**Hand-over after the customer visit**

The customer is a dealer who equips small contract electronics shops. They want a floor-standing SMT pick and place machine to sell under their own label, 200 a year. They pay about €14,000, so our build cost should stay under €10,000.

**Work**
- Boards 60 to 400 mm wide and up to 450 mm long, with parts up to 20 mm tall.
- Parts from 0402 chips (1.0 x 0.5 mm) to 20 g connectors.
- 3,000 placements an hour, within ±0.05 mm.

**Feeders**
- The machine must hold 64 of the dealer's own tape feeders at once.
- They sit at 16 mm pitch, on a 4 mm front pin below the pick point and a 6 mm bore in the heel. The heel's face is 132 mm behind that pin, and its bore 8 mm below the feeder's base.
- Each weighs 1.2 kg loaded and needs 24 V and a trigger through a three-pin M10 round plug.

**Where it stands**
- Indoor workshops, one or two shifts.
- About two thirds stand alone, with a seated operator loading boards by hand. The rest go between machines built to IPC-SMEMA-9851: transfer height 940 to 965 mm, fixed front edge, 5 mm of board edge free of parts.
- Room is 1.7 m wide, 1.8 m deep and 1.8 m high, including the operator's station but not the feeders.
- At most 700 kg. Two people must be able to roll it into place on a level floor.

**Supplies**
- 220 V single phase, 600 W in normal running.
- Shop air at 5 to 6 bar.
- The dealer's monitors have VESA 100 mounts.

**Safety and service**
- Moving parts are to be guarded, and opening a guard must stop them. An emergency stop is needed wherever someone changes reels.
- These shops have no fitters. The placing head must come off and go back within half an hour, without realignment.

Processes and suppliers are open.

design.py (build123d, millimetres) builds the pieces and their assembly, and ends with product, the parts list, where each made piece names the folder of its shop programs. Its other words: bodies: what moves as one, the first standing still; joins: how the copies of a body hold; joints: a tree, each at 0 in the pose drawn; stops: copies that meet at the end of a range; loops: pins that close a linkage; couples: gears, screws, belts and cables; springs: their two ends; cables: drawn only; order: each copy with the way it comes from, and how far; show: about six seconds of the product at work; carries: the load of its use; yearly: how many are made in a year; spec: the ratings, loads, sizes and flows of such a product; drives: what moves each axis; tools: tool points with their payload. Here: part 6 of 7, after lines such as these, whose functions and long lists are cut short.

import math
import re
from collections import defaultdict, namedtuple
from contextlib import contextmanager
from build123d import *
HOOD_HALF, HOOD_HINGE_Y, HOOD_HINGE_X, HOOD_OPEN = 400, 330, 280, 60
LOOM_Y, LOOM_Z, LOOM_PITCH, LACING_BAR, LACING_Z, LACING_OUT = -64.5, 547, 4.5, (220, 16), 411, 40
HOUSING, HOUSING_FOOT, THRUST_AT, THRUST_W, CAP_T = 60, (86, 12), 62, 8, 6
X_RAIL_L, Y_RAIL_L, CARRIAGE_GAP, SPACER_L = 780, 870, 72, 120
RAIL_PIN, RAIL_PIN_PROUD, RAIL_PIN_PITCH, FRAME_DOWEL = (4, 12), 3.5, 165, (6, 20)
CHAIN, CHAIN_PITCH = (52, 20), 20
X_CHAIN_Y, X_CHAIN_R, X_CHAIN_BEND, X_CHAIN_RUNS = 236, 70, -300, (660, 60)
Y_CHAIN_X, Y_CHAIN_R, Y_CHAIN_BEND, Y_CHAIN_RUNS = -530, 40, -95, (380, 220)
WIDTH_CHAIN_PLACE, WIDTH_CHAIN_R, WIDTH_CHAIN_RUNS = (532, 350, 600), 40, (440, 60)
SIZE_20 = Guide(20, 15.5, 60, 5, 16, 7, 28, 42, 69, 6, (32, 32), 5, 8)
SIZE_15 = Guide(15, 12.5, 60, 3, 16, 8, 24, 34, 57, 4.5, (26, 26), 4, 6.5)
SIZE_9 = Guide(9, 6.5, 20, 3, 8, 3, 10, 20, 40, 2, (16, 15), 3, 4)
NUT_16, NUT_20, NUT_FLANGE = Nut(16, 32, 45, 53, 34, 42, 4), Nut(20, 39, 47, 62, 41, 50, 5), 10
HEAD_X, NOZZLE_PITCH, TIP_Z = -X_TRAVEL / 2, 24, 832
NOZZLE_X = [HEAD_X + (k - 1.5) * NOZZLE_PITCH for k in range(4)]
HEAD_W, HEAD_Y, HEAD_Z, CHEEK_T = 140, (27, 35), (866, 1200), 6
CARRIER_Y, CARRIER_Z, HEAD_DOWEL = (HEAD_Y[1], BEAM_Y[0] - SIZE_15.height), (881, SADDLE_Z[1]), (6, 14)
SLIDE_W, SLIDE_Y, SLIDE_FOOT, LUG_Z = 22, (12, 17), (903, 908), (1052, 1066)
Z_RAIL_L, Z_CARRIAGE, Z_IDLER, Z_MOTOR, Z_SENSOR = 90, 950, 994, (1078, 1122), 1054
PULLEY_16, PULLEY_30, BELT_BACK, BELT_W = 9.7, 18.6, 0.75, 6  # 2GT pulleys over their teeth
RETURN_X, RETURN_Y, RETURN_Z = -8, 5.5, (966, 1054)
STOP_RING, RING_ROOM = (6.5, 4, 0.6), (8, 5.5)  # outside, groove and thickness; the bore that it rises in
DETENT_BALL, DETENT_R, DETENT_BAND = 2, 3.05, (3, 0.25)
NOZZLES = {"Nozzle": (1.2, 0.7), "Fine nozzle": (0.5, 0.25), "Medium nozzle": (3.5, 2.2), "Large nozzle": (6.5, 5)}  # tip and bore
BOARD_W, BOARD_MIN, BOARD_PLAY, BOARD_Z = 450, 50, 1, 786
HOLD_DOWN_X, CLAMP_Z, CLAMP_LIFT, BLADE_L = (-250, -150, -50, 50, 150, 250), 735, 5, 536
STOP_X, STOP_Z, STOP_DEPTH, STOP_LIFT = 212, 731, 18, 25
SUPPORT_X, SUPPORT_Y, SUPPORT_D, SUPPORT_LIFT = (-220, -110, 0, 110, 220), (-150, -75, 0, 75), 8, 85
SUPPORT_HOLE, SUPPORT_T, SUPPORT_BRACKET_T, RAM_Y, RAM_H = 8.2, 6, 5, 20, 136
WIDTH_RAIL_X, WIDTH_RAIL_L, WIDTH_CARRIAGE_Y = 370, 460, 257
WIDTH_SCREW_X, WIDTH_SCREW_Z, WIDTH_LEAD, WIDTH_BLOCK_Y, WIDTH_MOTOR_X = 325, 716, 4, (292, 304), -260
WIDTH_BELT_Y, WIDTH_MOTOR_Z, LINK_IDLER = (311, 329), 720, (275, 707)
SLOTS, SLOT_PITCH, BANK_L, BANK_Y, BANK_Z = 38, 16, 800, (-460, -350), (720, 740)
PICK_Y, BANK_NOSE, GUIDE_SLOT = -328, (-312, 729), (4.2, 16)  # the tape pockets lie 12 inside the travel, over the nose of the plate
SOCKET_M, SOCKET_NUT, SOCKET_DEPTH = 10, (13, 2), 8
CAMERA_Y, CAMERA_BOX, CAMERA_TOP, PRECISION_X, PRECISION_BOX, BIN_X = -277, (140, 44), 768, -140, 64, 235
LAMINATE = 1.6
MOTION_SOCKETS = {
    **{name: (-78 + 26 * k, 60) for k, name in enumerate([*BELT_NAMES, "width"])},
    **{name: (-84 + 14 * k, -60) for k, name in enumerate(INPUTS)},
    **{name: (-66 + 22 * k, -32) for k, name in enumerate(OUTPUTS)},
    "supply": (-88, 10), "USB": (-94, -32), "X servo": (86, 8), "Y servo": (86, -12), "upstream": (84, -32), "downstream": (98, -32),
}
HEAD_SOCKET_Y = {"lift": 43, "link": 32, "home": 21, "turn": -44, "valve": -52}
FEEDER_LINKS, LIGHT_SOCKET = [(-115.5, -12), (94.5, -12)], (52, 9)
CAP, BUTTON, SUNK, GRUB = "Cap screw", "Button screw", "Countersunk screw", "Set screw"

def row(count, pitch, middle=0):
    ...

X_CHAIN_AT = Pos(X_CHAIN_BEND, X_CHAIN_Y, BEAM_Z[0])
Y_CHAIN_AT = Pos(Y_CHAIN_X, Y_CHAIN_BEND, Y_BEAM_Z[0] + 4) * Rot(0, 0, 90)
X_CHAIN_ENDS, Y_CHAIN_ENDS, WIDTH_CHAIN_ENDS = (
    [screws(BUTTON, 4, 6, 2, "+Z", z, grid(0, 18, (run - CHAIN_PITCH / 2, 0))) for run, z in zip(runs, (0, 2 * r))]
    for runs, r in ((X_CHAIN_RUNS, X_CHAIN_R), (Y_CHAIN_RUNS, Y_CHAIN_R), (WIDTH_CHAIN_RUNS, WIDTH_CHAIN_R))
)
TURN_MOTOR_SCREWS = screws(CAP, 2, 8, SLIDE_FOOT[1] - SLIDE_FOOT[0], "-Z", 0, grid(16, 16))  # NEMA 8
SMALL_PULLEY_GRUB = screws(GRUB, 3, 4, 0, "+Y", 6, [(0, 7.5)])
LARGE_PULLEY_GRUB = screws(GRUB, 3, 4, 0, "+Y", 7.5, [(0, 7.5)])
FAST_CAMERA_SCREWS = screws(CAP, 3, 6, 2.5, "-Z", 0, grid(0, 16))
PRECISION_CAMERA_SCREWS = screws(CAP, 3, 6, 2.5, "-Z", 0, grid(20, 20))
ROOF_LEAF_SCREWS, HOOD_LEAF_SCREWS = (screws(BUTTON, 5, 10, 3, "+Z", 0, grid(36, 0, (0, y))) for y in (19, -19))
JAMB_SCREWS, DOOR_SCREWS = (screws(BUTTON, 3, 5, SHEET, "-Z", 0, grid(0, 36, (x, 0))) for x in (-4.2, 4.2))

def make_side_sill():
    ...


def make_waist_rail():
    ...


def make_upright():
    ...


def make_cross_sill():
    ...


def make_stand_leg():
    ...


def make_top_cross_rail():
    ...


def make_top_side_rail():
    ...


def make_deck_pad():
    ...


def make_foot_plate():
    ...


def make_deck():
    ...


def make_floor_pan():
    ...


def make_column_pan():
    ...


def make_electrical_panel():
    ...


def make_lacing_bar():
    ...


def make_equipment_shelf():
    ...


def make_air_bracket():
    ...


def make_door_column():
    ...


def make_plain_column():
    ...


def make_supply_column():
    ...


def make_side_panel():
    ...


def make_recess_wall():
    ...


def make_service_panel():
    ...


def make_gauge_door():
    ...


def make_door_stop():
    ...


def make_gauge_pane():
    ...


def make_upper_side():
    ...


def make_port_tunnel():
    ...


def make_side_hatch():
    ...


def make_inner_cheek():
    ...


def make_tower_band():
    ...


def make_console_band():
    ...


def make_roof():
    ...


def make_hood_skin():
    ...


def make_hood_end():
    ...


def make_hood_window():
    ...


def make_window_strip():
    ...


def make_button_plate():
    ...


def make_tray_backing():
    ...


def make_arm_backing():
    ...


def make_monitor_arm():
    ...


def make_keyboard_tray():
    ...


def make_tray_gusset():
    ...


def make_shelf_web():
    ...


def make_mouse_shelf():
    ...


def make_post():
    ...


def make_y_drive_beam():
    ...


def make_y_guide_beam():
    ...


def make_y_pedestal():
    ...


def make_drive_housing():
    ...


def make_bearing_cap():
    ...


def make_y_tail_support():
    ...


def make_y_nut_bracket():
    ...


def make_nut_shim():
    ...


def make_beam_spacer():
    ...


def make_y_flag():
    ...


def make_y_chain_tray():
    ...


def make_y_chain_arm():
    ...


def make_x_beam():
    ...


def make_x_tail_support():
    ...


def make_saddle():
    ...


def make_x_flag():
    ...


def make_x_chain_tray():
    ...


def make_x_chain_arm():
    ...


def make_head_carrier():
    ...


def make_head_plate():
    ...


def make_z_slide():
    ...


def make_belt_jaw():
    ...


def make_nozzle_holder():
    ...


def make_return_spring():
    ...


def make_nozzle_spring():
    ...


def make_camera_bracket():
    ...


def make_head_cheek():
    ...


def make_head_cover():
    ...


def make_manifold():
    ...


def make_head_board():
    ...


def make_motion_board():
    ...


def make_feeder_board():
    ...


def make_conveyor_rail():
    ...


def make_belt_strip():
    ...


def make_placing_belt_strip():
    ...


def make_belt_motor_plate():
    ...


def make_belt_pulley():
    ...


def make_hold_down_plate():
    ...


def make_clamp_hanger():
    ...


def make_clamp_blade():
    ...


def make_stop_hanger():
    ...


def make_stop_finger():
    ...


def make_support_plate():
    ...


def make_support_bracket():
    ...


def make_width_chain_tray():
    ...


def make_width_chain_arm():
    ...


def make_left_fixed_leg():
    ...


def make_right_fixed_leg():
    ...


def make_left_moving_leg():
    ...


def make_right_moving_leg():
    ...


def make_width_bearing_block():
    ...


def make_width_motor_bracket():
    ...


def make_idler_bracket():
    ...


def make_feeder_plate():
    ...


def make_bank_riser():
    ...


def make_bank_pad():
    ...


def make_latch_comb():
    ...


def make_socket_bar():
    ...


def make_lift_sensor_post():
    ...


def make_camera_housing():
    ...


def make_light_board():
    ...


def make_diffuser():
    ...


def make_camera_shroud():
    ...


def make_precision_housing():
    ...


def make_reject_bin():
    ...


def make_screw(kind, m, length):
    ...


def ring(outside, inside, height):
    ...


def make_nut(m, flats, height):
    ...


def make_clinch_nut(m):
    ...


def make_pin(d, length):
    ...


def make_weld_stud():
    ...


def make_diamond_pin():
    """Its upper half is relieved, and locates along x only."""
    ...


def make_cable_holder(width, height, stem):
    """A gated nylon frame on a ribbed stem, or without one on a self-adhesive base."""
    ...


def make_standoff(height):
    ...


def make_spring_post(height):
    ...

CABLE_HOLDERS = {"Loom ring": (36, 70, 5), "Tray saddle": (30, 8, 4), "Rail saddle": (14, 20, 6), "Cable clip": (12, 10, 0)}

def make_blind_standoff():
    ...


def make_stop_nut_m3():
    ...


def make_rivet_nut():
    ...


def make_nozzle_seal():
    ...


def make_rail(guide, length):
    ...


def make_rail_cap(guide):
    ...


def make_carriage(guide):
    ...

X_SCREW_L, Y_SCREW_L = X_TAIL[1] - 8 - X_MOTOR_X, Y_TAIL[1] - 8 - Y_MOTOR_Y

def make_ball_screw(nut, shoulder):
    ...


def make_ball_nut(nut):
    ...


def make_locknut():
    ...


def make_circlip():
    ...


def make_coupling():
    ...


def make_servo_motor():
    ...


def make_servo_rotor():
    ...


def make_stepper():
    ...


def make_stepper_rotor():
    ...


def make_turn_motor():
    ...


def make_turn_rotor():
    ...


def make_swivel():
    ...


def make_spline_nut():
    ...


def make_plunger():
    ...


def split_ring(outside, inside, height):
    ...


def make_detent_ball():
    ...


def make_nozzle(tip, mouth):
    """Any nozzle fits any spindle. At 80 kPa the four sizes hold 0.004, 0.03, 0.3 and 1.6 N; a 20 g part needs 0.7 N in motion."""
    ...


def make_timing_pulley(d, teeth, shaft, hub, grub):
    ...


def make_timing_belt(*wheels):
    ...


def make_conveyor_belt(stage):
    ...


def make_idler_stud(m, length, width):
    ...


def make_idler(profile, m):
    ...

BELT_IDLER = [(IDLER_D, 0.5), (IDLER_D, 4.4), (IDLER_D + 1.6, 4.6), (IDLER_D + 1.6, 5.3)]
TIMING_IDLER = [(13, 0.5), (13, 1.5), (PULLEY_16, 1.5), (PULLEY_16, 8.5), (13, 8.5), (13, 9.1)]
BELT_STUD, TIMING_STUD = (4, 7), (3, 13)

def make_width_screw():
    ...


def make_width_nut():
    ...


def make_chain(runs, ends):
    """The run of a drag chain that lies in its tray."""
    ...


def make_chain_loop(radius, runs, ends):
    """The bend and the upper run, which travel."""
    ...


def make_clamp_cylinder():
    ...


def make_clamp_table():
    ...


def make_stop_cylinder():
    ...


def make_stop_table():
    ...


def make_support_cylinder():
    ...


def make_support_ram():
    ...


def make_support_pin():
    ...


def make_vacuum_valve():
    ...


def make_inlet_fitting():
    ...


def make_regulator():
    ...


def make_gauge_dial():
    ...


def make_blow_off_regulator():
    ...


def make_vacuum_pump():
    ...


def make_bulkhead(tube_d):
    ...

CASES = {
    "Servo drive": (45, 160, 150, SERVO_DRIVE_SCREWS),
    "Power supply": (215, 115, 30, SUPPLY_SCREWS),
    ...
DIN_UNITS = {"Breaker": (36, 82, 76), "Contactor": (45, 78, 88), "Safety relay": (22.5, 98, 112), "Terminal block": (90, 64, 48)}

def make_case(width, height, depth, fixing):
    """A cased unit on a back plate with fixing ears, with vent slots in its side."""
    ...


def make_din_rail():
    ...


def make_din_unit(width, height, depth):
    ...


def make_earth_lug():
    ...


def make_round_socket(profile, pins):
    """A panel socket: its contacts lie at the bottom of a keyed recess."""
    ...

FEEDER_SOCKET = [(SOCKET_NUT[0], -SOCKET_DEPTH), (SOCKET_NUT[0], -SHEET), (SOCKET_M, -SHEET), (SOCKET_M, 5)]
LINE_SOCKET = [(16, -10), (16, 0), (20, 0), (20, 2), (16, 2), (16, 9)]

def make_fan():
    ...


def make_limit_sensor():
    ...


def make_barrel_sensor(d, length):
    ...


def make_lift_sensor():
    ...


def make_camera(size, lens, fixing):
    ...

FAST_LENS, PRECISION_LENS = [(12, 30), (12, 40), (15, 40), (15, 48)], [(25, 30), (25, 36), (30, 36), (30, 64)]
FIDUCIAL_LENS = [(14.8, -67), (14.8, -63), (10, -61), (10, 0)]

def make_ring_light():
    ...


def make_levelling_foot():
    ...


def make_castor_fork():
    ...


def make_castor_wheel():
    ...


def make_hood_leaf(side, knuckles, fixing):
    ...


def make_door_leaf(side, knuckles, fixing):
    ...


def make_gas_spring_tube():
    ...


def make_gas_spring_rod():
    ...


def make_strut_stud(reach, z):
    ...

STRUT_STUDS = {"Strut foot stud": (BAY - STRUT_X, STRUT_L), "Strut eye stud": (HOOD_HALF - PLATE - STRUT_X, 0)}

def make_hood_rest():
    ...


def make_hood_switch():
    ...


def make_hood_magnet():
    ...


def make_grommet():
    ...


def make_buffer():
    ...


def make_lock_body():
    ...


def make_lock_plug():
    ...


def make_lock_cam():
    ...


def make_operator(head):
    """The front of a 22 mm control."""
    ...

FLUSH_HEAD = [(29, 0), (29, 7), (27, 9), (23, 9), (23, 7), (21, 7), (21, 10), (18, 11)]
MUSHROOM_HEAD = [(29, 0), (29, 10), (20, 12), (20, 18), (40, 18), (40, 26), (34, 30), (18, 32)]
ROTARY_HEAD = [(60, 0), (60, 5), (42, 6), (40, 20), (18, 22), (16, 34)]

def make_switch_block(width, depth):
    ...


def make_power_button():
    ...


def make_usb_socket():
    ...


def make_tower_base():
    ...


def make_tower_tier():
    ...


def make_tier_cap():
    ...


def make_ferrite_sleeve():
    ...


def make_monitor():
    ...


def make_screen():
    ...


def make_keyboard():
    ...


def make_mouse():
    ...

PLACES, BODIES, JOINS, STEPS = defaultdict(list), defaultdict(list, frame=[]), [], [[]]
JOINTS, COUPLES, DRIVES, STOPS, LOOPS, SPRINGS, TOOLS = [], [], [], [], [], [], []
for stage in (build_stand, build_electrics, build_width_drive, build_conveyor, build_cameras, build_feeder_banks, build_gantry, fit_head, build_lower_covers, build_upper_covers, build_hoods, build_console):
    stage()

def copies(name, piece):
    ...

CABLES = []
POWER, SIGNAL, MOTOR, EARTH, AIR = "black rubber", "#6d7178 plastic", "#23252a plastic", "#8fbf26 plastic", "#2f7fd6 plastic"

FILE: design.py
def spot(name, number, *local):
    """A point of a copy, given in the piece's own coordinates."""
    return (PLACES[name][number - 1] * Pos(*local)).position


def lay(d, finish, start, route, end, body="frame"):
    """A route is a row of moves, as X-120 or Y40Z900. A bare letter takes the end's coordinate,
    R gives the corner's radius, and from a word after / on, the cable rides on that body."""
    corners = [(start, 0, body)]
    for move in route.split():
        if move[0] == "/":
            body = move[1:].replace("_", " ")
            continue
        words = dict(re.findall(r"([XYZR])([-\d.]*)", move))
        at = [float(words[k] or last) if k in words else here for k, here, last in zip("XYZ", corners[-1][0], end)]
        corners.append((Vector(at), float(words.get("R", 4 * d)), body))
    ways = [(b[0] - a[0]).normalized() for a, b in zip(corners, corners[1:])]
    points = [(corners[0][2], start, ways[0])]
    for (at, radius, on), before, after in zip(corners[1:], ways, ways[1:]):
        reach = radius * math.tan(math.radians(before.get_angle(after)) / 2)
        points += [(on, at - before * reach, before), (on, at + after * reach, after)]
    points.append((body, end, ways[-1]))
    points = [a for a, b in zip(points, points[1:]) if (b[1] - a[1]).length > 0.5] + points[-1:]
    CABLES.append({"d": d, "finish": finish, "through": [[on, [round(v, 2) for v in at], [round(v, 4) for v in way]] for on, at, way in points]})


def motion(socket, aside=0):
    return spot("Motion board", 1, MOTION_SOCKETS[socket][0] + aside, MOTION_SOCKETS[socket][1], LAMINATE)


def head(socket, x):
    return spot("Head board", 1, x - HEAD_X, HEAD_SOCKET_Y[socket], LAMINATE * (HEAD_SOCKET_Y[socket] < 0))


def din(name, x, side, out=25, number=1):
    """A terminal on top (1) or underneath (-1)."""
    return spot(name, number, x, side * DIN_UNITS[name][1] / 2, out)


def case(name, x, y, number=1):
    return spot(name, number, x, y, CASES[name][2] + 6)


def stepper(number, aside=0):
    return spot("Stepper", number, aside, 11.5, -39)


def loom(lane):
    """From a plug of the motion board up past the lacing bar, into a lane of the upper rings."""
    return f"Y{LOOM_Y - LOOM_PITCH * (lane // 4)} Z{LOOM_Z + LOOM_PITCH * (lane % 4)}"


def width_way(lane):
    """From the upper rings through a lane of the rear rail's chain."""
    (x, y, z), r = WIDTH_CHAIN_PLACE, WIDTH_CHAIN_R
    low = z + CHAIN[1] / 2
    return f"X{470 - 5 * lane} Y{-130 - 5 * lane} X{x + 5 * (lane - 2)} Z{low} /rear_rail Y{y + r}R{r} Z{low + 2 * r}R{r}"


Y_LOW, X_LOW = (place.position.Z + CHAIN[1] / 2 for place in (Y_CHAIN_AT, X_CHAIN_AT))
Y_WAY = f"Z{Y_LOW} /beam Y{Y_CHAIN_BEND - Y_CHAIN_R}R{Y_CHAIN_R} Z{Y_LOW + 2 * Y_CHAIN_R}R{Y_CHAIN_R}"
X_WAY = f"Z{X_LOW} /head X{X_CHAIN_BEND - X_CHAIN_R}R{X_CHAIN_R} Z{X_LOW + 2 * X_CHAIN_R}R{X_CHAIN_R}"

# Mains
lay(8, POWER, spot("Mains gland", 1, 0, 0, 22), "Y640 Z440 XZ500 Z", spot("Isolator", 1, -12, 20, 38.5))
lay(7, POWER, spot("Isolator", 1, 12, 0, 66), "Y560 X424 Y-130 Z X Y", case("Mains filter", 0, 20))
lay(7, POWER, case("Mains filter", -5, -20), "Y-110 Z380 Y Z", din("Breaker", 10, 1))
lay(7, POWER, din("Breaker", 0, -1), "Z208 X Z", din("Terminal block", 39, -1))
lay(3, EARTH, spot("Earth lug", 1, 12, 0, 1), "Y Z215 X Z", din("Terminal block", -41, -1, 14))
lay(3, EARTH, spot("Earth lug", 5, 12, 0, 1), "Y150 X300 Z200 X Y Z", din("Terminal block", -12, -1, 14))
lay(3, EARTH, spot("Earth lug", 2, 12, 0, 1), "Z210 X Y Z", din("Terminal block", -41, -1, 30))
lay(3, EARTH, spot("Earth lug", 3, 12, 0, 1), "Z Y X", spot("Earth lug", 6, 12, 0, 1))
lay(3, EARTH, spot("Earth lug", 4, 12, 0, 1), "Z Y X", spot("Earth lug", 7, 12, 0, 1))
lay(6, POWER, din("Terminal block", 39, 1), "Z356 X Z", din("Contactor", -6, 1, 25, 2))
lay(6, POWER, din("Contactor", -6, -1, 25, 2), "Z216R22 XR22 Z", din("Contactor", -6, -1))
lay(6, POWER, din("Contactor", 4, 1, 50), "Z348 Y-205 X Z Y", case("Servo drive", 0, -50))
lay(6, POWER, din("Contactor", 14, 1, 50), "Z348 Y-205 XZ Y", case("Servo drive", 0, -50, 2))
lay(6, POWER, din("Terminal block", -39, 1), "Z404 Y-95 X Z Y", case("Power supply", 39, -30))
lay(6, POWER, din("Terminal block", -32, -1), "Z203 X-390 Z485 X Z", case("Computer", 22, -45))
lay(6, POWER, din("Terminal block", 30, -1, 17), "Z203 X390 Y-150 Z X Y", spot("Vacuum pump", 1, 0, 115, 72))
lay(6, POWER, din("Terminal block", 21, -1, 33), "Z203 X380 Y-160 Z500 X Y-610 Z1192 Y Z", spot("Monitor", 1, -6, -117, 14))

# 24 V and the stop circuit
lay(6, POWER, case("Power supply", 22, -30), "Y-105 Z396 X Y Z", din("Terminal block", -30, 1))
lay(5, POWER, din("Terminal block", -23, -1), "Z226 Y-86 X Z Y", motion("supply"))
lay(5, POWER, din("Terminal block", 30, 1, 33), "Z350 X Z", din("Contactor", 14, 1, 33, 2))
lay(5, POWER, din("Contactor", 14, -1, 33, 2), "Z218 X Z", din("Contactor", 14, -1, 33))
lay(5, POWER, din("Contactor", -6, 1, 60), "Z352 X-30 Y-130 X Z Y", motion("supply", 5))
for number in (1, 2):
    lay(3, SIGNAL, din("Terminal block", 26 - 7 * number, 1, 14), "Z345 X Z", din("Safety relay", -6, 1, 14, number))
    lay(3, SIGNAL, din("Safety relay", 6, 1, 48 - 4 * number), "Z343 X Z", din("Contactor", -16, 1, 48 - 4 * number, number))
    lay(3, SIGNAL, din("Safety relay", 12 * number - 18, 1, 78), "Z343 Y-192 XZ Y", case("Servo drive", -7, -41, number))
lay(3, SIGNAL, din("Safety relay", -6, 1, 52, 2), "Z343 X Z", din("Safety relay", -6, 1, 52))
lay(4, SIGNAL, spot("Contact block", 3, 0, 0, 46), "Y-610 Z508 Y X372 Z203 X Z", din("Safety relay", 6, -1, 58))
lay(4, SIGNAL, spot("Contact block", 4, 0, 0, 46), "Y600 Z514 Y X360 Z203 X Z", din("Safety relay", -6, -1, 52))
lay(4, SIGNAL, spot("Contact block", 2, 0, 0, 46), "Y-610 Z514 Y X366 Z203 X Z", din("Safety relay", 0, -1, 64))
lay(3, SIGNAL, spot("Hood switch", 1, 0, 0, 0), "X-652 Y-600 Z790 X-600 Z480 Y-180 X-380 Y Z203 X Z", din("Safety relay", -6, -1, 64, 2))
lay(3, SIGNAL, spot("Hood switch", 2, 0, 0, 0), "X-652 Y600 Z790 X-610 Z484 Y-189 X-374 Y Z203 X Z", din("Safety relay", 0, -1, 58, 2))
lay(3, SIGNAL, din("Safety relay", 0, -1, 46), "Z212 X Z Y", motion("stopped"))
lay(3, SIGNAL, din("Safety relay", 6, -1, 41, 2), "Z216 X Z Y", motion("hood"))
lay(3, SIGNAL, spot("Contact block", 1, 0, 0, 46), "Y-610 Z520 Y-89 X354 Z203 X Z Y", motion("start"))
lay(3, SIGNAL, spot("Fan", 1, 0, 0, 25), "X-600 Y-58Z556 X47 YZ520 Z400 XZ370 Z", din("Terminal block", -8, 1, 14))
lay(3, SIGNAL, spot("Fan", 2, 0, 0, 25), "X600 Y-58Z556 X82 YZ520 Z400 XZ370 Z", din("Terminal block", 0, 1, 14))

# To the machines before and after it in the line
for number, name in enumerate(("upstream", "downstream"), 1):
    lay(4, SIGNAL, motion(name), f"{loom(20 + number)} X{426 + 5 * number} Y{620 - 10 * number} Z X Y", spot("Line socket", number, 0, 0, -10))

# Through both chains to the head
lay(6, AIR, spot("Vacuum pump", 1, 0, 0, 195), f"Z470 Y180 X-512.3 Y320 {Y_WAY} Y140 Y184Z913.2 X398 Y252{X_WAY} X-194 YZ1067 XR20 Z", spot("Inlet fitting", 1, 0, 0, 17))
lay(6, AIR, spot("Blow-off regulator", 1, 0, 15, 40), f"Y-140 X-250 Z585 Y187 Z477 X-518.5 Y320 {Y_WAY} Y140 Y190.2Z913.2 X391 Y245{X_WAY} X-201 YZ1067 X Z", spot("Inlet fitting", 2, 0, 0, 17))
lay(6, MOTOR, motion("head"), f"Y-68 Z488 X-400 Y174 X-524.7 Y320 {Y_WAY} Y140 Y196.4Z913.2 X384R20 Y238R20{X_WAY} X-208 Y110Z1066 X Z Y", head("link", HEAD_X))
lay(4, SIGNAL, case("Computer", -25, 105), f"Z495 Y320 {Y_WAY} Y140 Y202Z912.2 X378R14 Y232R14{X_WAY} X-214 Y70 X Y Z", spot("Fiducial camera", 1, 0, 5, 30))

# Gantry
lay(6, MOTOR, case("Servo drive", 0, -30), f"Y-205 X-260 Y-150 X-410 Z505 Y160 X-547.7 Y320 {Y_WAY} Y168 Z1030 XY Z", spot("Servo motor", 1, 0, 40, -68))
lay(5, SIGNAL, case("Servo drive", 0, 10), f"Y-205 X-260 Y-150 X-402 Z512 Y168 X-542 Y320 {Y_WAY} Y178 Z1040 XY Z", spot("Servo motor", 1, 0, 38, -102))
lay(6, MOTOR, case("Servo drive", 0, -22, 2), "Y-232 X-280 Y-174 X-415 Y-448 X-518 Z1100 XY Z", spot("Servo motor", 2, 0, 40, -68))
lay(5, SIGNAL, case("Servo drive", 0, 18, 2), "Y-232 X-280 Y-176 X-415 Y-456 X-528 Z1100 XY Z", spot("Servo motor", 2, 0, 38, -102))
lay(4, SIGNAL, motion("X servo"), "Y-196 Z X Y", case("Servo drive", 0, 40))
lay(4, SIGNAL, motion("Y servo"), "Y-214 Z X Y", case("Servo drive", 0, 48, 2))
lay(2.5, SIGNAL, motion("X home"), f"Y-60 Z310 X-415 Z520 Y176 X-534 Y320 {Y_WAY} Y140 YZ911.5 XR8 Z", spot("Limit sensor", 3, 0, -10, 6.5))
lay(2.5, SIGNAL, motion("X end"), f"Y-64 Z310 X-415 Z524 Y180 X-537.5 Y320 {Y_WAY} Y140 Y176.5Z911.5 X285 X305Y XR8 Z", spot("Limit sensor", 4, 0, -10, 6.5))
lay(2.5, SIGNAL, motion("Y home"), "Y-68 Z310 X-415 Z540 X-510 Y-252 Z705 X Z795 YZ815 Z", spot("Limit sensor", 1, 0, -10, 6.5))
lay(2.5, SIGNAL, motion("Y end"), "Y-72 Z310 X Z560 Y Z", spot("Limit sensor", 2, 0, -10, 6.5))

# Conveyor; the leads of the rear rail go through its chain, and along its back in saddles
lay(3.5, MOTOR, motion("front waiting belt"), f"{loom(0)} X-506 Y-300 X Z Y", stepper(2))
lay(3.5, MOTOR, motion("front placing belt"), f"{loom(1)} X109 Y-185 Z654 Y-338 Z712 X135Y-300 XZ Y", stepper(3))
lay(3.5, MOTOR, motion("front exit belt"), f"{loom(2)} X440 Y-300 X Z Y", stepper(4))
lay(3.5, MOTOR, motion("rear waiting belt"), f"{loom(3)} {width_way(0)} Y250 Z778 X Y296 Z Y", stepper(7))
lay(3.5, MOTOR, motion("rear placing belt"), f"{loom(4)} {width_way(1)} Y255 Z778 X Y296 Z Y", stepper(6))
lay(3.5, MOTOR, motion("rear exit belt"), f"{loom(5)} {width_way(4)} Y264 Z Y300 X Y", stepper(5))
lay(3.5, MOTOR, motion("width"), f"{loom(6)} X-290 Z590 Y190 X-205 Z654 Y300 Z X-222Y252 XR7 Y", stepper(1))
lay(3, SIGNAL, motion("waiting"), "Y-76 Z310 X Z630 Y Z", spot("Deck sensor", 1, 0, 0, -49))
lay(3, SIGNAL, motion("placing"), f"{loom(12)} X Y Z", spot("Deck sensor", 2, 0, 0, -49))
lay(3, SIGNAL, motion("exit"), f"{loom(13)} X Y Z", spot("Deck sensor", 3, 0, 0, -49))
lay(3, SIGNAL, motion("width home"), f"{loom(14)} X Z610 Y Z", spot("Deck sensor", 4, 0, 0, -49))

# Air
lay(8, AIR, spot("Air inlet", 1, 0, 0, -10), "Y330 Z450 Y195 X-595 Z514 Y-470 X-420 Y Z X", spot("Regulator", 1, 42, 0, 24))
lay(6, AIR, spot("Regulator", 1, -72, 34, 24), "Z490 Y-430 X-440 Y-176 X-60 Y-120 X-20Z X Y", case("Valve island", 7, -24))
lay(6, AIR, case("Valve island", 7, 24), "Y-108 X Y", spot("Blow-off regulator", 1, 0, -15, 40))
lay(4, AIR, case("Valve island", -7, 24), "Y-100 Z556 X103 Y-185 Z654 Y-331 Z712 X112Y-285 Y-255Z Y X", spot("Clamp cylinder", 1, -25, 0, 6))
lay(4, AIR, case("Valve island", -7, 8), f"Y-100 Z551 {width_way(2)} Y255 Z772 X190 Z X160 X115Y X", spot("Clamp cylinder", 2, 25, 5, 6))
lay(4, AIR, case("Valve island", 7, -8), f"Y-105 Z551 {width_way(3)} Y250 Z772 X258 ZR14 YR14 X", spot("Stop cylinder", 1, 14, 8, 6))
lay(4, AIR, case("Valve island", 7, 8), "Y-160 X-266 Z590 Y Z X", spot("Support cylinder", 1, -32, 10, 12))
lay(4, AIR, case("Valve island", 7, 15), "Y-160 X-260 Z590 Y Z X", spot("Support cylinder", 1, -32, 10, RAM_H - 26))
lay(3, SIGNAL, motion("pressure"), "Y-90 Z310 X-415 Z530 Y-460 X Y Z", spot("Regulator", 1, 0, 58, 24))
lay(2, SIGNAL, spot("Regulator", 1, -10, 58, 24), "Z490 Y-656 X Z", spot("Regulator", 1, -72, 14, 56))  # on to the dump valve's coil

# Feeder banks
lay(4, SIGNAL, motion("front feeders"), f"{loom(8)} X-250 Y-185 Z Y-380 X Y", spot("Feeder board", 1, *FEEDER_LINKS[0], 0))
lay(4, SIGNAL, motion("rear feeders", 4), f"{loom(9)} X250 Z590 Y185 Z Y380 X Y", spot("Feeder board", 3, *FEEDER_LINKS[0], 0))
lay(4, SIGNAL, spot("Feeder board", 1, *FEEDER_LINKS[1], 0), "Y-385 X Y", spot("Feeder board", 2, *FEEDER_LINKS[0], 0))
lay(4, SIGNAL, spot("Feeder board", 3, *FEEDER_LINKS[1], 0), "Y385 X Y", spot("Feeder board", 4, *FEEDER_LINKS[0], 0))
lay(3, SIGNAL, motion("front lifted", -2), f"{loom(15)} X-410 Y-420 Z770 Y X Z", spot("Lift sensor", 1, 0, 15.5, 10))
lay(3, SIGNAL, motion("front lifted", 2), f"{loom(16)} X420 Y-420 Z770 Y X Z", spot("Lift sensor", 2, 0, 15.5, 10))
lay(3, SIGNAL, motion("rear lifted", 2), f"{loom(17)} X420 Y420 Z770 Y X Z", spot("Lift sensor", 3, 0, 15.5, 10))
lay(3, SIGNAL, motion("rear lifted", -2), f"{loom(18)} X-410 Y420 Z770 Y X Z", spot("Lift sensor", 4, 0, 15.5, 10))

# Cameras, lights and console
lay(3.5, SIGNAL, spot("Fast camera", 1, 0, 0, 0), "Z654 Y-188 X-300 Y X Z", case("Computer", 15, -20))

lay(3.5, SIGNAL, spot("Fast camera", 2, 0, 0, 0), "Z654 Y-182 X-294 Y X Z", case("Computer", 15, -8))
lay(3.5, SIGNAL, spot("Fast camera", 3, 0, 0, 0), "Z654 Y-177 X-288 Y X Z", case("Computer", 15, 4))
lay(3.5, SIGNAL, spot("Fast camera", 4, 0, 0, 0), "Z654 Y-172 X-280 Y X Z", case("Computer", 15, 16))
lay(3.5, SIGNAL, spot("Precision camera", 1, 0, 0, 0), "Z654 Y-193 X-306 Y X Z", case("Computer", 15, -32))
lay(3, SIGNAL, motion("ring light"), f"{loom(10)} X-160 Y-198 Z654 Y-335 Z715 X-200Y Z X", spot("Ring light", 1, -PRECISION_BOX / 2, -15, 3))
lay(2, SIGNAL, motion("fast light"), f"{loom(11)} X114 Y-185 Z654 Y-331 Z704 Y-302 Z746.5 Y-250 X40 Y-271 Z XY", spot("Light board", 1, LIGHT_SOCKET[0] - 2, LIGHT_SOCKET[1], 3.2))
lay(4, SIGNAL, motion("valves"), "Y-100 Z X Y", case("Valve island", -7, -16))
lay(4, SIGNAL, motion("tower"), "Y-86 Z320 X-415 Z535 X-600 Y636 X Z760 Y674Z798 Z1240 Y620Z1299 Y450 Y425Z1275 YR12 Z", spot("Tower base", 1, 0, 0, 0))
lay(4, SIGNAL, motion("USB"), "Y-80 Z325 X-385 Z478 XY Z", case("Computer", 15, -70))
lay(3, SIGNAL, spot("Power button", 1, 0, 0, -14), "Y-620 Z528 Y X Z", case("Computer", -20, 60))
lay(4, SIGNAL, spot("USB socket", 1, 0, 0, 28), "Y-620 Z532 Y X Z", case("Computer", -20, 72))
lay(4, SIGNAL, spot("USB socket", 2, 0, 0, 28), "Y-620 Z536 Y X Z", case("Computer", -20, 84))
lay(6, POWER, case("Computer", 0, 46), "Z494 X592 Y-602 Z1196 Y-706R20 X662R20 X604Y-730Z1146R60 X548YR80 XZ1180R30 Z", spot("Monitor", 1, -116, -117, 14))

# On the head: hose and motor lead of each nozzle lie in an S that pays out its lift
for n, x in enumerate(NOZZLE_X, 1):
    lay(4, AIR, spot("Vacuum valve", n, 0, -22, 12), f"Y-53R14 Z964R13.2 Y-26.5R13.2 /Z{n} Z995R13.2 YR13.2 Z", spot("Swivel", n, 0, 0, 51), "head")
    lay(2.5, MOTOR, head("turn", x + 3.5), f"Y-53 Z964 Y-32.5 /Z{n} Z995 Y Z", spot("Turn motor", n, 3.5, -12, 28), "head")
    lay(3, SIGNAL, head("valve", x), "Y Z", spot("Vacuum valve", n, 0, 2, 36), "head")
    lay(3, MOTOR, head("lift", x + 3), "Y90 Z Y", stepper(7 + n, 3), "head")
    lay(2, SIGNAL, head("home", x), "Y84 Z Y", spot("Z sensor", n, 0, 0, -24), "head")


if __name__ == "__main__":
    assembly = Compound(children=[
        *copies("Side sill", make_side_sill()),  # Side sill
        *copies("Cross sill", make_cross_sill()),  # Cross sill
        *copies("Foot plate", make_foot_plate()),  # Foot plate
        *copies("Stand leg", make_stand_leg()),  # Stand leg
        *copies("Top cross rail", make_top_cross_rail()),  # Top cross rail
        *copies("Top side rail", make_top_side_rail()),  # Top side rail
        *copies("Upright", make_upright()),  # Upright
        *copies("Waist rail", make_waist_rail()),  # Waist rail
        *copies("Deck pad", make_deck_pad()),  # Deck pad
        *copies("Rivet nut", make_rivet_nut()),  # Rivet nut
        *copies("Castor fork", make_castor_fork()),  # Castor fork
        *copies("Castor wheel", make_castor_wheel()),  # Castor wheel
        *copies("Cap screw M8x16", make_screw(CAP, 8, 16)),  # Cap screw M8x16
        *copies("Floor pan", make_floor_pan()),  # Floor pan
        *copies("Column pan", make_column_pan()),  # Column pan
        *copies("Toothed washer", ring(10, 5.3, 1)),  # Toothed washer
        *copies("Button screw M5x12", make_screw(BUTTON, 5, 12)),  # Button screw M5x12
        *copies("Button screw M5x10", make_screw(BUTTON, 5, 10)),  # Button screw M5x10
        *copies("Foot nut", make_nut(30, 46, 15)),  # Foot nut
        *copies("Levelling foot", make_levelling_foot()),  # Levelling foot
        *copies("Electrical panel", make_electrical_panel()),  # Electrical panel
        *copies("Clinch nut M4", make_clinch_nut(4)),  # Clinch nut M4
        *copies("Clinch nut M3", make_clinch_nut(3)),  # Clinch nut M3
        *copies("Servo drive", make_case(*CASES["Servo drive"])),  # Servo drive
        *copies("Button screw M4x8", make_screw(BUTTON, 4, 8)),  # Button screw M4x8
        *copies("Power supply", make_case(*CASES["Power supply"])),  # Power supply
        *copies("Mains filter", make_case(*CASES["Mains filter"])),  # Mains filter
        *copies("Valve island", make_case(*CASES["Valve island"])),  # Valve island
        *copies("Blow-off regulator", make_blow_off_regulator()),  # Blow-off regulator
        *copies("DIN rail", make_din_rail()),  # DIN rail
        *copies("Button screw M4x6", make_screw(BUTTON, 4, 6)),  # Button screw M4x6
        *copies("Breaker", make_din_unit(*DIN_UNITS["Breaker"])),  # Breaker
        *copies("Contactor", make_din_unit(*DIN_UNITS["Contactor"])),  # Contactor
        *copies("Safety relay", make_din_unit(*DIN_UNITS["Safety relay"])),  # Safety relay
        *copies("Terminal block", make_din_unit(*DIN_UNITS["Terminal block"])),  # Terminal block
        *copies("Earth stud", make_pin(5, 12)),  # Earth stud
        *copies("Earth lug", make_earth_lug()),  # Earth lug
        *copies("Nut M5", make_nut(5, 8, 4.7)),  # Nut M5
        *copies("Weld stud", make_weld_stud()),  # Weld stud
        *copies("Standoff 10", make_standoff(10)),  # Standoff 10
        *copies("Motion board", make_motion_board()),  # Motion board
        *copies("Button screw M3x6", make_screw(BUTTON, 3, 6)),  # Button screw M3x6
        *copies("Standoff 40", make_standoff(LACING_OUT)),  # Standoff 40
        *copies("Lacing bar", make_lacing_bar()),  # Lacing bar
        *copies("Loom ring", make_cable_holder(*CABLE_HOLDERS["Loom ring"])),  # Loom ring
        *copies("Equipment shelf", make_equipment_shelf()),  # Equipment shelf
        *copies("Clinch nut M5", make_clinch_nut(5)),  # Clinch nut M5
        *copies("Button screw M5x16", make_screw(BUTTON, 5, 16)),  # Button screw M5x16
        *copies("Computer", make_case(*CASES["Computer"])),  # Computer
        *copies("Button screw M5x8", make_screw(BUTTON, 5, 8)),  # Button screw M5x8
        *copies("Vacuum pump", make_vacuum_pump()),  # Vacuum pump
        *copies("Air bracket", make_air_bracket()),  # Air bracket
        *copies("Regulator", make_regulator()),  # Regulator
        *copies("Gauge dial", make_gauge_dial()),  # Gauge dial
        *copies("Deck", make_deck()),  # Deck
        *copies("Frame dowel", make_pin(*FRAME_DOWEL)),  # Frame dowel
        *copies("Support bracket", make_support_bracket()),  # Support bracket
        *copies("Support cylinder", make_support_cylinder()),  # Support cylinder
        *copies("Support ram", make_support_ram()),  # Support ram
        *copies("Support plate", make_support_plate()),  # Support plate
        *copies("Countersunk screw M5x12", make_screw(SUNK, 5, 12)),  # Countersunk screw M5x12
        *copies("Cap screw M6x20", make_screw(CAP, 6, 20)),  # Cap screw M6x20
        *copies("Width chain tray", make_width_chain_tray()),  # Width chain tray
        *copies("Cap screw M10x40", make_screw(CAP, 10, 40)),  # Cap screw M10x40
        *copies("Deck sensor", make_barrel_sensor(12, 45)),  # Deck sensor
        *copies("Panel nut M12", make_nut(12, 15, 3)),  # Panel nut M12
        *copies("Width rail", make_rail(SIZE_15, WIDTH_RAIL_L)),  # Width rail
        *copies("Cap screw M3x16", make_screw(CAP, 3, 16)),  # Cap screw M3x16
        *copies("Width carriage", make_carriage(SIZE_15)),  # Width carriage
        *copies("Left fixed leg", make_left_fixed_leg()),  # Left fixed leg
        *copies("Left moving leg", make_left_moving_leg()),  # Left moving leg
        *copies("Cap screw M4x16", make_screw(CAP, 4, 16)),  # Cap screw M4x16
        *copies("Width nut", make_width_nut()),  # Width nut
        *copies("Cap screw M3x12", make_screw(CAP, 3, 12)),  # Cap screw M3x12
        *copies("Width bearing outer", ring(22, 13.1, 7)),  # Width bearing outer
        *copies("Width bearing inner", ring(12.5, 8, 7)),  # Width bearing inner
        *copies("Width screw", make_width_screw()),  # Width screw
        *copies("Width bearing block", make_width_bearing_block()),  # Width bearing block
        *copies("Cap screw M4x50", make_screw(CAP, 4, 50)),  # Cap screw M4x50
        *copies("Pulley 30", make_timing_pulley(PULLEY_30, 30, 8, 16, LARGE_PULLEY_GRUB)),  # Pulley 30
        *copies("Set screw M3x4", make_screw(GRUB, 3, 4)),  # Set screw M3x4
        *copies("Right fixed leg", make_right_fixed_leg()),  # Right fixed leg
        *copies("Right moving leg", make_right_moving_leg()),  # Right moving leg
        *copies("Buffer", make_buffer()),  # Buffer
        *copies("Cap screw M4x20", make_screw(CAP, 4, 20)),  # Cap screw M4x20
        *copies("Width motor bracket", make_width_motor_bracket()),  # Width motor bracket
        *copies("Cap screw M4x12", make_screw(CAP, 4, 12)),  # Cap screw M4x12
        *copies("Stepper", make_stepper()),  # Stepper
        *copies("Stepper rotor", make_stepper_rotor()),  # Stepper rotor
        *copies("Cap screw M3x6", make_screw(CAP, 3, 6)),  # Cap screw M3x6
        *copies("Pulley 16", make_timing_pulley(PULLEY_16, 16, 5, 12.6, SMALL_PULLEY_GRUB)),  # Pulley 16
        *copies("Idler bracket", make_idler_bracket()),  # Idler bracket
        *copies("Timing idler stud", make_idler_stud(*TIMING_STUD, TIMING_IDLER[-1][1])),  # Timing idler stud
        *copies("Timing idler", make_idler(TIMING_IDLER, 3)),  # Timing idler
        *copies("Washer M3", ring(7, 3.2, 0.5)),  # Washer M3
        *copies("Stop nut M3", make_stop_nut_m3()),  # Stop nut M3
        *copies("Width motor belt", make_timing_belt((0, 0, PULLEY_30), (WIDTH_MOTOR_X + WIDTH_SCREW_X, WIDTH_MOTOR_Z - WIDTH_SCREW_Z, PULLEY_16))),  # Width motor belt
        *copies("Width link belt", make_timing_belt((0, 0, PULLEY_30), (WIDTH_SCREW_X + LINK_IDLER[0], LINK_IDLER[1] - WIDTH_SCREW_Z, PULLEY_16), (2 * WIDTH_SCREW_X, 0, PULLEY_30))),  # Width link belt
        *copies("Conveyor rail", make_conveyor_rail()),  # Conveyor rail
        *copies("Belt motor plate", make_belt_motor_plate()),  # Belt motor plate
        *copies("Cap screw M4x25", make_screw(CAP, 4, 25)),  # Cap screw M4x25
        *copies("Belt pulley", make_belt_pulley()),  # Belt pulley
        *copies("Set screw M3x8", make_screw(GRUB, 3, 8)),  # Set screw M3x8
        *copies("Belt strip", make_belt_strip()),  # Belt strip
        *copies("Countersunk screw M3x10", make_screw(SUNK, 3, 10)),  # Countersunk screw M3x10
        *copies("Belt idler stud", make_idler_stud(*BELT_STUD, BELT_IDLER[-1][1])),  # Belt idler stud
        *copies("Belt idler", make_idler(BELT_IDLER, 4)),  # Belt idler
        *copies("Conveyor belt", make_conveyor_belt(0)),  # Conveyor belt
        *copies("Placing belt strip", make_placing_belt_strip()),  # Placing belt strip
        *copies("Placing belt", make_conveyor_belt(1)),  # Placing belt
        *copies("Clamp hanger", make_clamp_hanger()),  # Clamp hanger
        *copies("Clamp cylinder", make_clamp_cylinder()),  # Clamp cylinder
        *copies("Clamp table", make_clamp_table()),  # Clamp table
        *copies("Clamp blade", make_clamp_blade()),  # Clamp blade
        *copies("Hold down plate", make_hold_down_plate()),  # Hold down plate
        *copies("Stop hanger", make_stop_hanger()),  # Stop hanger
        *copies("Stop cylinder", make_stop_cylinder()),  # Stop cylinder
        *copies("Stop table", make_stop_table()),  # Stop table
        *copies("Stop finger", make_stop_finger()),  # Stop finger
        *copies("Button screw M3x8", make_screw(BUTTON, 3, 8)),  # Button screw M3x8
        *copies("Rail saddle", make_cable_holder(*CABLE_HOLDERS["Rail saddle"])),  # Rail saddle
        *copies("Width chain arm", make_width_chain_arm()),  # Width chain arm
        *copies("Button screw M4x10", make_screw(BUTTON, 4, 10)),  # Button screw M4x10
        *copies("Width chain", make_chain(WIDTH_CHAIN_RUNS, WIDTH_CHAIN_ENDS)),  # Width chain
        *copies("Width chain loop", make_chain_loop(WIDTH_CHAIN_R, WIDTH_CHAIN_RUNS, WIDTH_CHAIN_ENDS)),  # Width chain loop
        *copies("Support pin", make_support_pin()),  # Support pin
        *copies("Camera housing", make_camera_housing()),  # Camera housing
        *copies("Fast camera", make_camera(22, FAST_LENS, FAST_CAMERA_SCREWS)),  # Fast camera
        *copies("Light board", make_light_board()),  # Light board
        *copies("Diffuser", make_diffuser()),  # Diffuser
        *copies("Camera shroud", make_camera_shroud()),  # Camera shroud
        *copies("Button screw M3x12", make_screw(BUTTON, 3, 12)),  # Button screw M3x12
        *copies("Cap screw M5x20", make_screw(CAP, 5, 20)),  # Cap screw M5x20
        *copies("Precision housing", make_precision_housing()),  # Precision housing
        *copies("Precision camera", make_camera(29, PRECISION_LENS, PRECISION_CAMERA_SCREWS)),  # Precision camera
        *copies("Ring light", make_ring_light()),  # Ring light
        *copies("Reject bin", make_reject_bin()),  # Reject bin
        *copies("Bank riser", make_bank_riser()),  # Bank riser
        *copies("Bank pad", make_bank_pad()),  # Bank pad
        *copies("Feeder plate", make_feeder_plate()),  # Feeder plate
        *copies("Bank dowel", make_pin(FRAME_DOWEL[0], 60)),  # Bank dowel
        *copies("Cap screw M8x65", make_screw(CAP, 8, 65)),  # Cap screw M8x65
        *copies("Cap screw M8x55", make_screw(CAP, 8, 55)),  # Cap screw M8x55
        *copies("Feeder pin", make_pin(6, 20)),  # Feeder pin
        *copies("Latch comb", make_latch_comb()),  # Latch comb
        *copies("Socket bar", make_socket_bar()),  # Socket bar
        *copies("Blind standoff", make_blind_standoff()),  # Blind standoff
        *copies("Feeder socket", make_round_socket(FEEDER_SOCKET, 3)),  # Feeder socket
        *copies("Socket nut", ring(SOCKET_NUT[0], SOCKET_M, SOCKET_NUT[1])),  # Socket nut
        *copies("Feeder board", make_feeder_board()),  # Feeder board
        *copies("Lift sensor post", make_lift_sensor_post()),  # Lift sensor post
        *copies("Lift sensor", make_lift_sensor()),  # Lift sensor
        *copies("Post", make_post()),  # Post
        *copies("Diamond pin", make_diamond_pin()),  # Diamond pin
        *copies("Cap screw M8x30", make_screw(CAP, 8, 30)),  # Cap screw M8x30
        *copies("Y drive beam", make_y_drive_beam()),  # Y drive beam
        *copies("Rail pin", make_pin(*RAIL_PIN)),  # Rail pin
        *copies("Y pedestal", make_y_pedestal()),  # Y pedestal
        *copies("Y chain tray", make_y_chain_tray()),  # Y chain tray
        *copies("Limit sensor", make_limit_sensor()),  # Limit sensor
        *copies("Cap screw M3x8", make_screw(CAP, 3, 8)),  # Cap screw M3x8
        *copies("Port tunnel", make_port_tunnel()),  # Port tunnel
        *copies("Y guide beam", make_y_guide_beam()),  # Y guide beam
        *copies("Cap screw M8x45", make_screw(CAP, 8, 45)),  # Cap screw M8x45
        *copies("Y rail", make_rail(SIZE_20, Y_RAIL_L)),  # Y rail
        *copies("Cap screw M5x16", make_screw(CAP, 5, 16)),  # Cap screw M5x16
        *copies("Y rail cap", make_rail_cap(SIZE_20)),  # Y rail cap
        *copies("Y carriage", make_carriage(SIZE_20)),  # Y carriage
        *copies("Beam spacer", make_beam_spacer()),  # Beam spacer
        *copies("Cap screw M5x25", make_screw(CAP, 5, 25)),  # Cap screw M5x25
        *copies("Beam dowel", make_pin(5, 24)),  # Beam dowel
        *copies("Y chain arm", make_y_chain_arm()),  # Y chain arm
        *copies("Y chain", make_chain(Y_CHAIN_RUNS, Y_CHAIN_ENDS)),  # Y chain
        *copies("Y chain loop", make_chain_loop(Y_CHAIN_R, Y_CHAIN_RUNS, Y_CHAIN_ENDS)),  # Y chain loop
        *copies("X beam", make_x_beam()),  # X beam
        *copies("X rail", make_rail(SIZE_15, X_RAIL_L)),  # X rail
        *copies("X rail cap", make_rail_cap(SIZE_15)),  # X rail cap
        *copies("X carriage", make_carriage(SIZE_15)),  # X carriage
        *copies("X chain tray", make_x_chain_tray()),  # X chain tray
        *copies("Tray saddle", make_cable_holder(*CABLE_HOLDERS["Tray saddle"])),  # Tray saddle
        *copies("Y flag", make_y_flag()),  # Y flag
        *copies("Drive housing", make_drive_housing()),  # Drive housing
        *copies("Cap screw M6x45", make_screw(CAP, 6, 45)),  # Cap screw M6x45
        *copies("Cap screw M6x25", make_screw(CAP, 6, 25)),  # Cap screw M6x25
        *copies("Thrust bearing outer", ring(28, 18.6, THRUST_W)),  # Thrust bearing outer
        *copies("Thrust bearing inner", ring(18, 12, THRUST_W)),  # Thrust bearing inner
        *copies("Bearing cap", make_bearing_cap()),  # Bearing cap
        *copies("Saddle", make_saddle()),  # Saddle
        *copies("Nut shim", make_nut_shim()),  # Nut shim
        *copies("Y nut bracket", make_y_nut_bracket()),  # Y nut bracket
        *copies("Cap screw M5x50", make_screw(CAP, 5, 50)),  # Cap screw M5x50
        *copies("X ball screw", make_ball_screw(NUT_16, X_SCREW_L)),  # X ball screw
        *copies("X ball nut", make_ball_nut(NUT_16)),  # X ball nut
        *copies("Locknut", make_locknut()),  # Locknut
        *copies("Coupling", make_coupling()),  # Coupling
        *copies("Servo motor", make_servo_motor()),  # Servo motor
        *copies("Servo rotor", make_servo_rotor()),  # Servo rotor
        *copies("X tail support", make_x_tail_support()),  # X tail support
        *copies("Tail bearing outer", ring(26, 15.7, 8)),  # Tail bearing outer
        *copies("Tail bearing inner", ring(15.1, 10, 8)),  # Tail bearing inner
        *copies("Circlip", make_circlip()),  # Circlip
        *copies("Cap screw M6x35", make_screw(CAP, 6, 35)),  # Cap screw M6x35
        *copies("Y ball screw", make_ball_screw(NUT_20, Y_SCREW_L)),  # Y ball screw
        *copies("Y ball nut", make_ball_nut(NUT_20)),  # Y ball nut
        *copies("Y tail support", make_y_tail_support()),  # Y tail support
        *copies("X flag", make_x_flag()),  # X flag
        *copies("X chain arm", make_x_chain_arm()),  # X chain arm
        *copies("X chain", make_chain(X_CHAIN_RUNS, X_CHAIN_ENDS)),  # X chain
        *copies("X chain loop", make_chain_loop(X_CHAIN_R, X_CHAIN_RUNS, X_CHAIN_ENDS)),  # X chain loop
        *copies("Head carrier", make_head_carrier()),  # Head carrier
        *copies("Head dowel", make_pin(*HEAD_DOWEL)),  # Head dowel
        *copies("Cap screw M4x8", make_screw(CAP, 4, 8)),  # Cap screw M4x8
        *copies("Head plate", make_head_plate()),  # Head plate
        *copies("Z rail", make_rail(SIZE_9, Z_RAIL_L)),  # Z rail
        *copies("Z carriage", make_carriage(SIZE_9)),  # Z carriage
        *copies("Z stop pin", make_pin(2.5, 16)),  # Z stop pin
        *copies("Z sensor", make_barrel_sensor(5, 20)),  # Z sensor
        *copies("Long spring post", make_spring_post(HEAD_Y[0] - RETURN_Y)),  # Long spring post
        *copies("Short Z belt", make_timing_belt((0, 0, PULLEY_16), (0, Z_MOTOR[0] - Z_IDLER, PULLEY_16))),  # Short Z belt
        *copies("Z slide", make_z_slide()),  # Z slide
        *copies("Turn motor", make_turn_motor()),  # Turn motor
        *copies("Turn rotor", make_turn_rotor()),  # Turn rotor
        *copies("Cap screw M2x8", make_screw(CAP, 2, 8)),  # Cap screw M2x8
        *copies("Belt jaw", make_belt_jaw()),  # Belt jaw
        *copies("Cap screw M2x6", make_screw(CAP, 2, 6)),  # Cap screw M2x6
        *copies("Short spring post", make_spring_post(SLIDE_Y[0] - RETURN_Y)),  # Short spring post
        *copies("Return spring", make_return_spring()),  # Return spring
        *copies("Swivel", make_swivel()),  # Swivel
        *copies("Nozzle holder", make_nozzle_holder()),  # Nozzle holder
        *copies("Nozzle spring", make_nozzle_spring()),  # Nozzle spring
        *copies("Spline nut", make_spline_nut()),  # Spline nut
        *copies("Plunger", make_plunger()),  # Plunger
        *copies("Stop ring", split_ring(*STOP_RING)),  # Stop ring
        *copies("Set screw M2x3", make_screw(GRUB, 2, 3)),  # Set screw M2x3
        *copies("Nozzle seal", make_nozzle_seal()),  # Nozzle seal
        *copies("Nozzle", make_nozzle(*NOZZLES["Nozzle"])),  # Nozzle
        *copies("Detent ball", make_detent_ball()),  # Detent ball
        *copies("Detent band", split_ring(2 * (DETENT_R + DETENT_BAND[1]) + DETENT_BALL, 2 * DETENT_R + DETENT_BALL, DETENT_BAND[0])),  # Detent band
        *copies("Long Z belt", make_timing_belt((0, 0, PULLEY_16), (0, Z_MOTOR[1] - Z_IDLER, PULLEY_16))),  # Long Z belt
        *copies("Fine nozzle", make_nozzle(*NOZZLES["Fine nozzle"])),  # Fine nozzle
        *copies("Medium nozzle", make_nozzle(*NOZZLES["Medium nozzle"])),  # Medium nozzle
        *copies("Large nozzle", make_nozzle(*NOZZLES["Large nozzle"])),  # Large nozzle
        *copies("Camera bracket", make_camera_bracket()),  # Camera bracket
        *copies("Fiducial camera", make_camera(19.6, FIDUCIAL_LENS, TURN_MOTOR_SCREWS)),  # Fiducial camera
        *copies("Cap screw M3x20", make_screw(CAP, 3, 20)),  # Cap screw M3x20
        *copies("Standoff 20", make_standoff(20)),  # Standoff 20
        *copies("Head board", make_head_board()),  # Head board
        *copies("Head cheek", make_head_cheek()),  # Head cheek
        *copies("Manifold", make_manifold()),  # Manifold
        *copies("Set screw M8x8", make_screw(GRUB, 8, 8)),  # Set screw M8x8
        *copies("Inlet fitting", make_inlet_fitting()),  # Inlet fitting
        *copies("Vacuum valve", make_vacuum_valve()),  # Vacuum valve
        *copies("Cap screw M2.5x8", make_screw(CAP, 2.5, 8)),  # Cap screw M2.5x8
        *copies("Head cover", make_head_cover()),  # Head cover
        *copies("Door column", make_door_column()),  # Door column
        *copies("Door stop", make_door_stop()),  # Door stop
        *copies("Plain column", make_plain_column()),  # Plain column
        *copies("Supply column", make_supply_column()),  # Supply column
        *copies("Isolator knob", make_operator(ROTARY_HEAD)),  # Isolator knob
        *copies("Isolator", make_switch_block(48, 66)),  # Isolator
        *copies("Mains gland", make_bulkhead(9)),  # Mains gland
        *copies("Panel nut M16", make_nut(16, 20, 5)),  # Panel nut M16
        *copies("Air inlet", make_bulkhead(8)),  # Air inlet
        *copies("Line socket", make_round_socket(LINE_SOCKET, 4)),  # Line socket
        *copies("Gauge door", make_gauge_door()),  # Gauge door
        *copies("Gauge pane", make_gauge_pane()),  # Gauge pane
        *copies("Jamb leaf", make_door_leaf(-1, [(-25, -12), (12, 25)], JAMB_SCREWS)),  # Jamb leaf
        *copies("Door leaf", make_door_leaf(1, [23.8], DOOR_SCREWS)),  # Door leaf
        *copies("Button screw M3x5", make_screw(BUTTON, 3, 5)),  # Button screw M3x5
        *copies("Lock body", make_lock_body()),  # Lock body
        *copies("Lock plug", make_lock_plug()),  # Lock plug
        *copies("Lock cam", make_lock_cam()),  # Lock cam
        *copies("Recess wall", make_recess_wall()),  # Recess wall
        *copies("Clinch nut M6", make_clinch_nut(6)),  # Clinch nut M6
        *copies("Cap screw M5x10", make_screw(CAP, 5, 10)),  # Cap screw M5x10
        *copies("Service panel", make_service_panel()),  # Service panel
        *copies("Toothed washer M6", ring(11, 6.4, 1)),  # Toothed washer M6
        *copies("Button screw M6x10", make_screw(BUTTON, 6, 10)),  # Button screw M6x10
        *copies("Side panel", make_side_panel()),  # Side panel
        *copies("Fan", make_fan()),  # Fan
        *copies("Tower band", make_tower_band()),  # Tower band
        *copies("Inner cheek", make_inner_cheek()),  # Inner cheek
        *copies("Upper side", make_upper_side()),  # Upper side
        *copies("Hood rest", make_hood_rest()),  # Hood rest
        *copies("Hood switch", make_hood_switch()),  # Hood switch
        *copies("Button screw M4x16", make_screw(BUTTON, 4, 16)),  # Button screw M4x16
        *copies("Cable clip", make_cable_holder(*CABLE_HOLDERS["Cable clip"])),  # Cable clip
        *copies("Side hatch", make_side_hatch()),  # Side hatch
        *copies("Button screw M5x6", make_screw(BUTTON, 5, 6)),  # Button screw M5x6
        *copies("Console band", make_console_band()),  # Console band
        *copies("Tray backing", make_tray_backing()),  # Tray backing
        *copies("Arm backing", make_arm_backing()),  # Arm backing
        *copies("Grommet", make_grommet()),  # Grommet
        *copies("Button plate", make_button_plate()),  # Button plate
        *copies("Start button", make_operator(FLUSH_HEAD)),  # Start button
        *copies("Contact block", make_switch_block(30, 46)),  # Contact block
        *copies("Reset button", make_operator(FLUSH_HEAD)),  # Reset button
        *copies("Emergency stop", make_operator(MUSHROOM_HEAD)),  # Emergency stop
        *copies("Power button", make_power_button()),  # Power button
        *copies("USB socket", make_usb_socket()),  # USB socket
        *copies("Roof", make_roof()),  # Roof
        *copies("Hood skin", make_hood_skin()),  # Hood skin
        *copies("Hood end", make_hood_end()),  # Hood end
        *copies("Window stud", make_pin(3, 12)),  # Window stud
        *copies("Hood window", make_hood_window()),  # Hood window
        *copies("Window strip", make_window_strip()),  # Window strip
        *copies("Nut M3", make_nut(3, 5.5, 2.4)),  # Nut M3
        *copies("Hood magnet", make_hood_magnet()),  # Hood magnet
        *copies("Roof leaf", make_hood_leaf(1, [(-28, -14), (14, 28)], ROOF_LEAF_SCREWS)),  # Roof leaf
        *copies("Hood leaf", make_hood_leaf(-1, [27.8], HOOD_LEAF_SCREWS)),  # Hood leaf
        *copies("Gas spring tube", make_gas_spring_tube()),  # Gas spring tube
        *copies("Gas spring rod", make_gas_spring_rod()),  # Gas spring rod
        *copies("Strut foot stud", make_strut_stud(*STRUT_STUDS["Strut foot stud"])),  # Strut foot stud
        *copies("Strut eye stud", make_strut_stud(*STRUT_STUDS["Strut eye stud"])),  # Strut eye stud
        *copies("Tower base", make_tower_base()),  # Tower base
        *copies("Green tier", make_tower_tier()),  # Green tier
        *copies("Amber tier", make_tower_tier()),  # Amber tier
        *copies("Red tier", make_tower_tier()),  # Red tier
        *copies("Tier cap", make_tier_cap()),  # Tier cap
        *copies("Keyboard tray", make_keyboard_tray()),  # Keyboard tray
        *copies("Tray gusset", make_tray_gusset()),  # Tray gusset
        *copies("Shelf web", make_shelf_web()),  # Shelf web
        *copies("Mouse shelf", make_mouse_shelf()),  # Mouse shelf
        *copies("Monitor arm", make_monitor_arm()),  # Monitor arm
        *copies("Monitor", make_monitor()),  # Monitor
        *copies("Screen", make_screen()),  # Screen
        *copies("Ferrite sleeve", make_ferrite_sleeve()),  # Ferrite sleeve
        *copies("Keyboard", make_keyboard()),  # Keyboard
        *copies("Mouse", make_mouse()),  # Mouse
    ])

BELTS = [d["joint"] for d in DRIVES if d["joint"].endswith("belt")]


def lifts(z, numbers=(1, 2, 3, 4)):
    return {f"Z{n}": z for n in numbers}


PLACING = BOARD_Z - TIP_Z
PICK_X = row(SLOTS, SLOT_PITCH)[4] - NOZZLE_X[0]  # every other nozzle stands three slots apart, so they pick in pairs
CLAMPED = {"front clamp": CLAMP_LIFT - LAMINATE, "rear clamp": CLAMP_LIFT - LAMINATE, "supports": SUPPORT_LIFT}
SHOW = [
    {"move": {"front hood": HOOD_OPEN}, "seconds": 0.6},
    {"move": {"front hood": 0}, "seconds": 0.6},
    {"move": {**dict.fromkeys(BELTS, 720), "width": -20, "stop pin": STOP_LIFT, "X": PICK_X, "Y": PICK_Y}, "seconds": 1},
    {"move": {**lifts(PLACING, (1, 3)), **CLAMPED}, "seconds": 0.6},
    {"move": lifts(0), "seconds": 0.2},
    {"move": {"X": PICK_X + SLOT_PITCH / 2}, "seconds": 0.1},
    {"move": lifts(PLACING, (2, 4)), "seconds": 0.2},
    {"move": lifts(0), "seconds": 0.2},
    {"move": {"X": -HEAD_X, "Y": CAMERA_Y}, "seconds": 0.7},
    {"move": {"X": 520, "Y": 120, "R1": 180, "R2": -90, "R3": 90, "R4": -180}, "seconds": 0.9},
    {"move": lifts(PLACING, (1, 3)), "seconds": 0.3},
    {"move": lifts(0), "seconds": 0.3},
    {"move": {"X": 260, "Y": -120}, "seconds": 0.6},
    {"move": lifts(PLACING, (2, 4)), "seconds": 0.3},
    {"move": {**lifts(0), **dict.fromkeys(CLAMPED, 0), "stop pin": 0}, "seconds": 0.6},
    {"move": {**dict.fromkeys(BELTS, 1440), "X": 0, "Y": 0, "R1": 0, "R2": 0, "R3": 0, "R4": 0}, "seconds": 0.8},
]
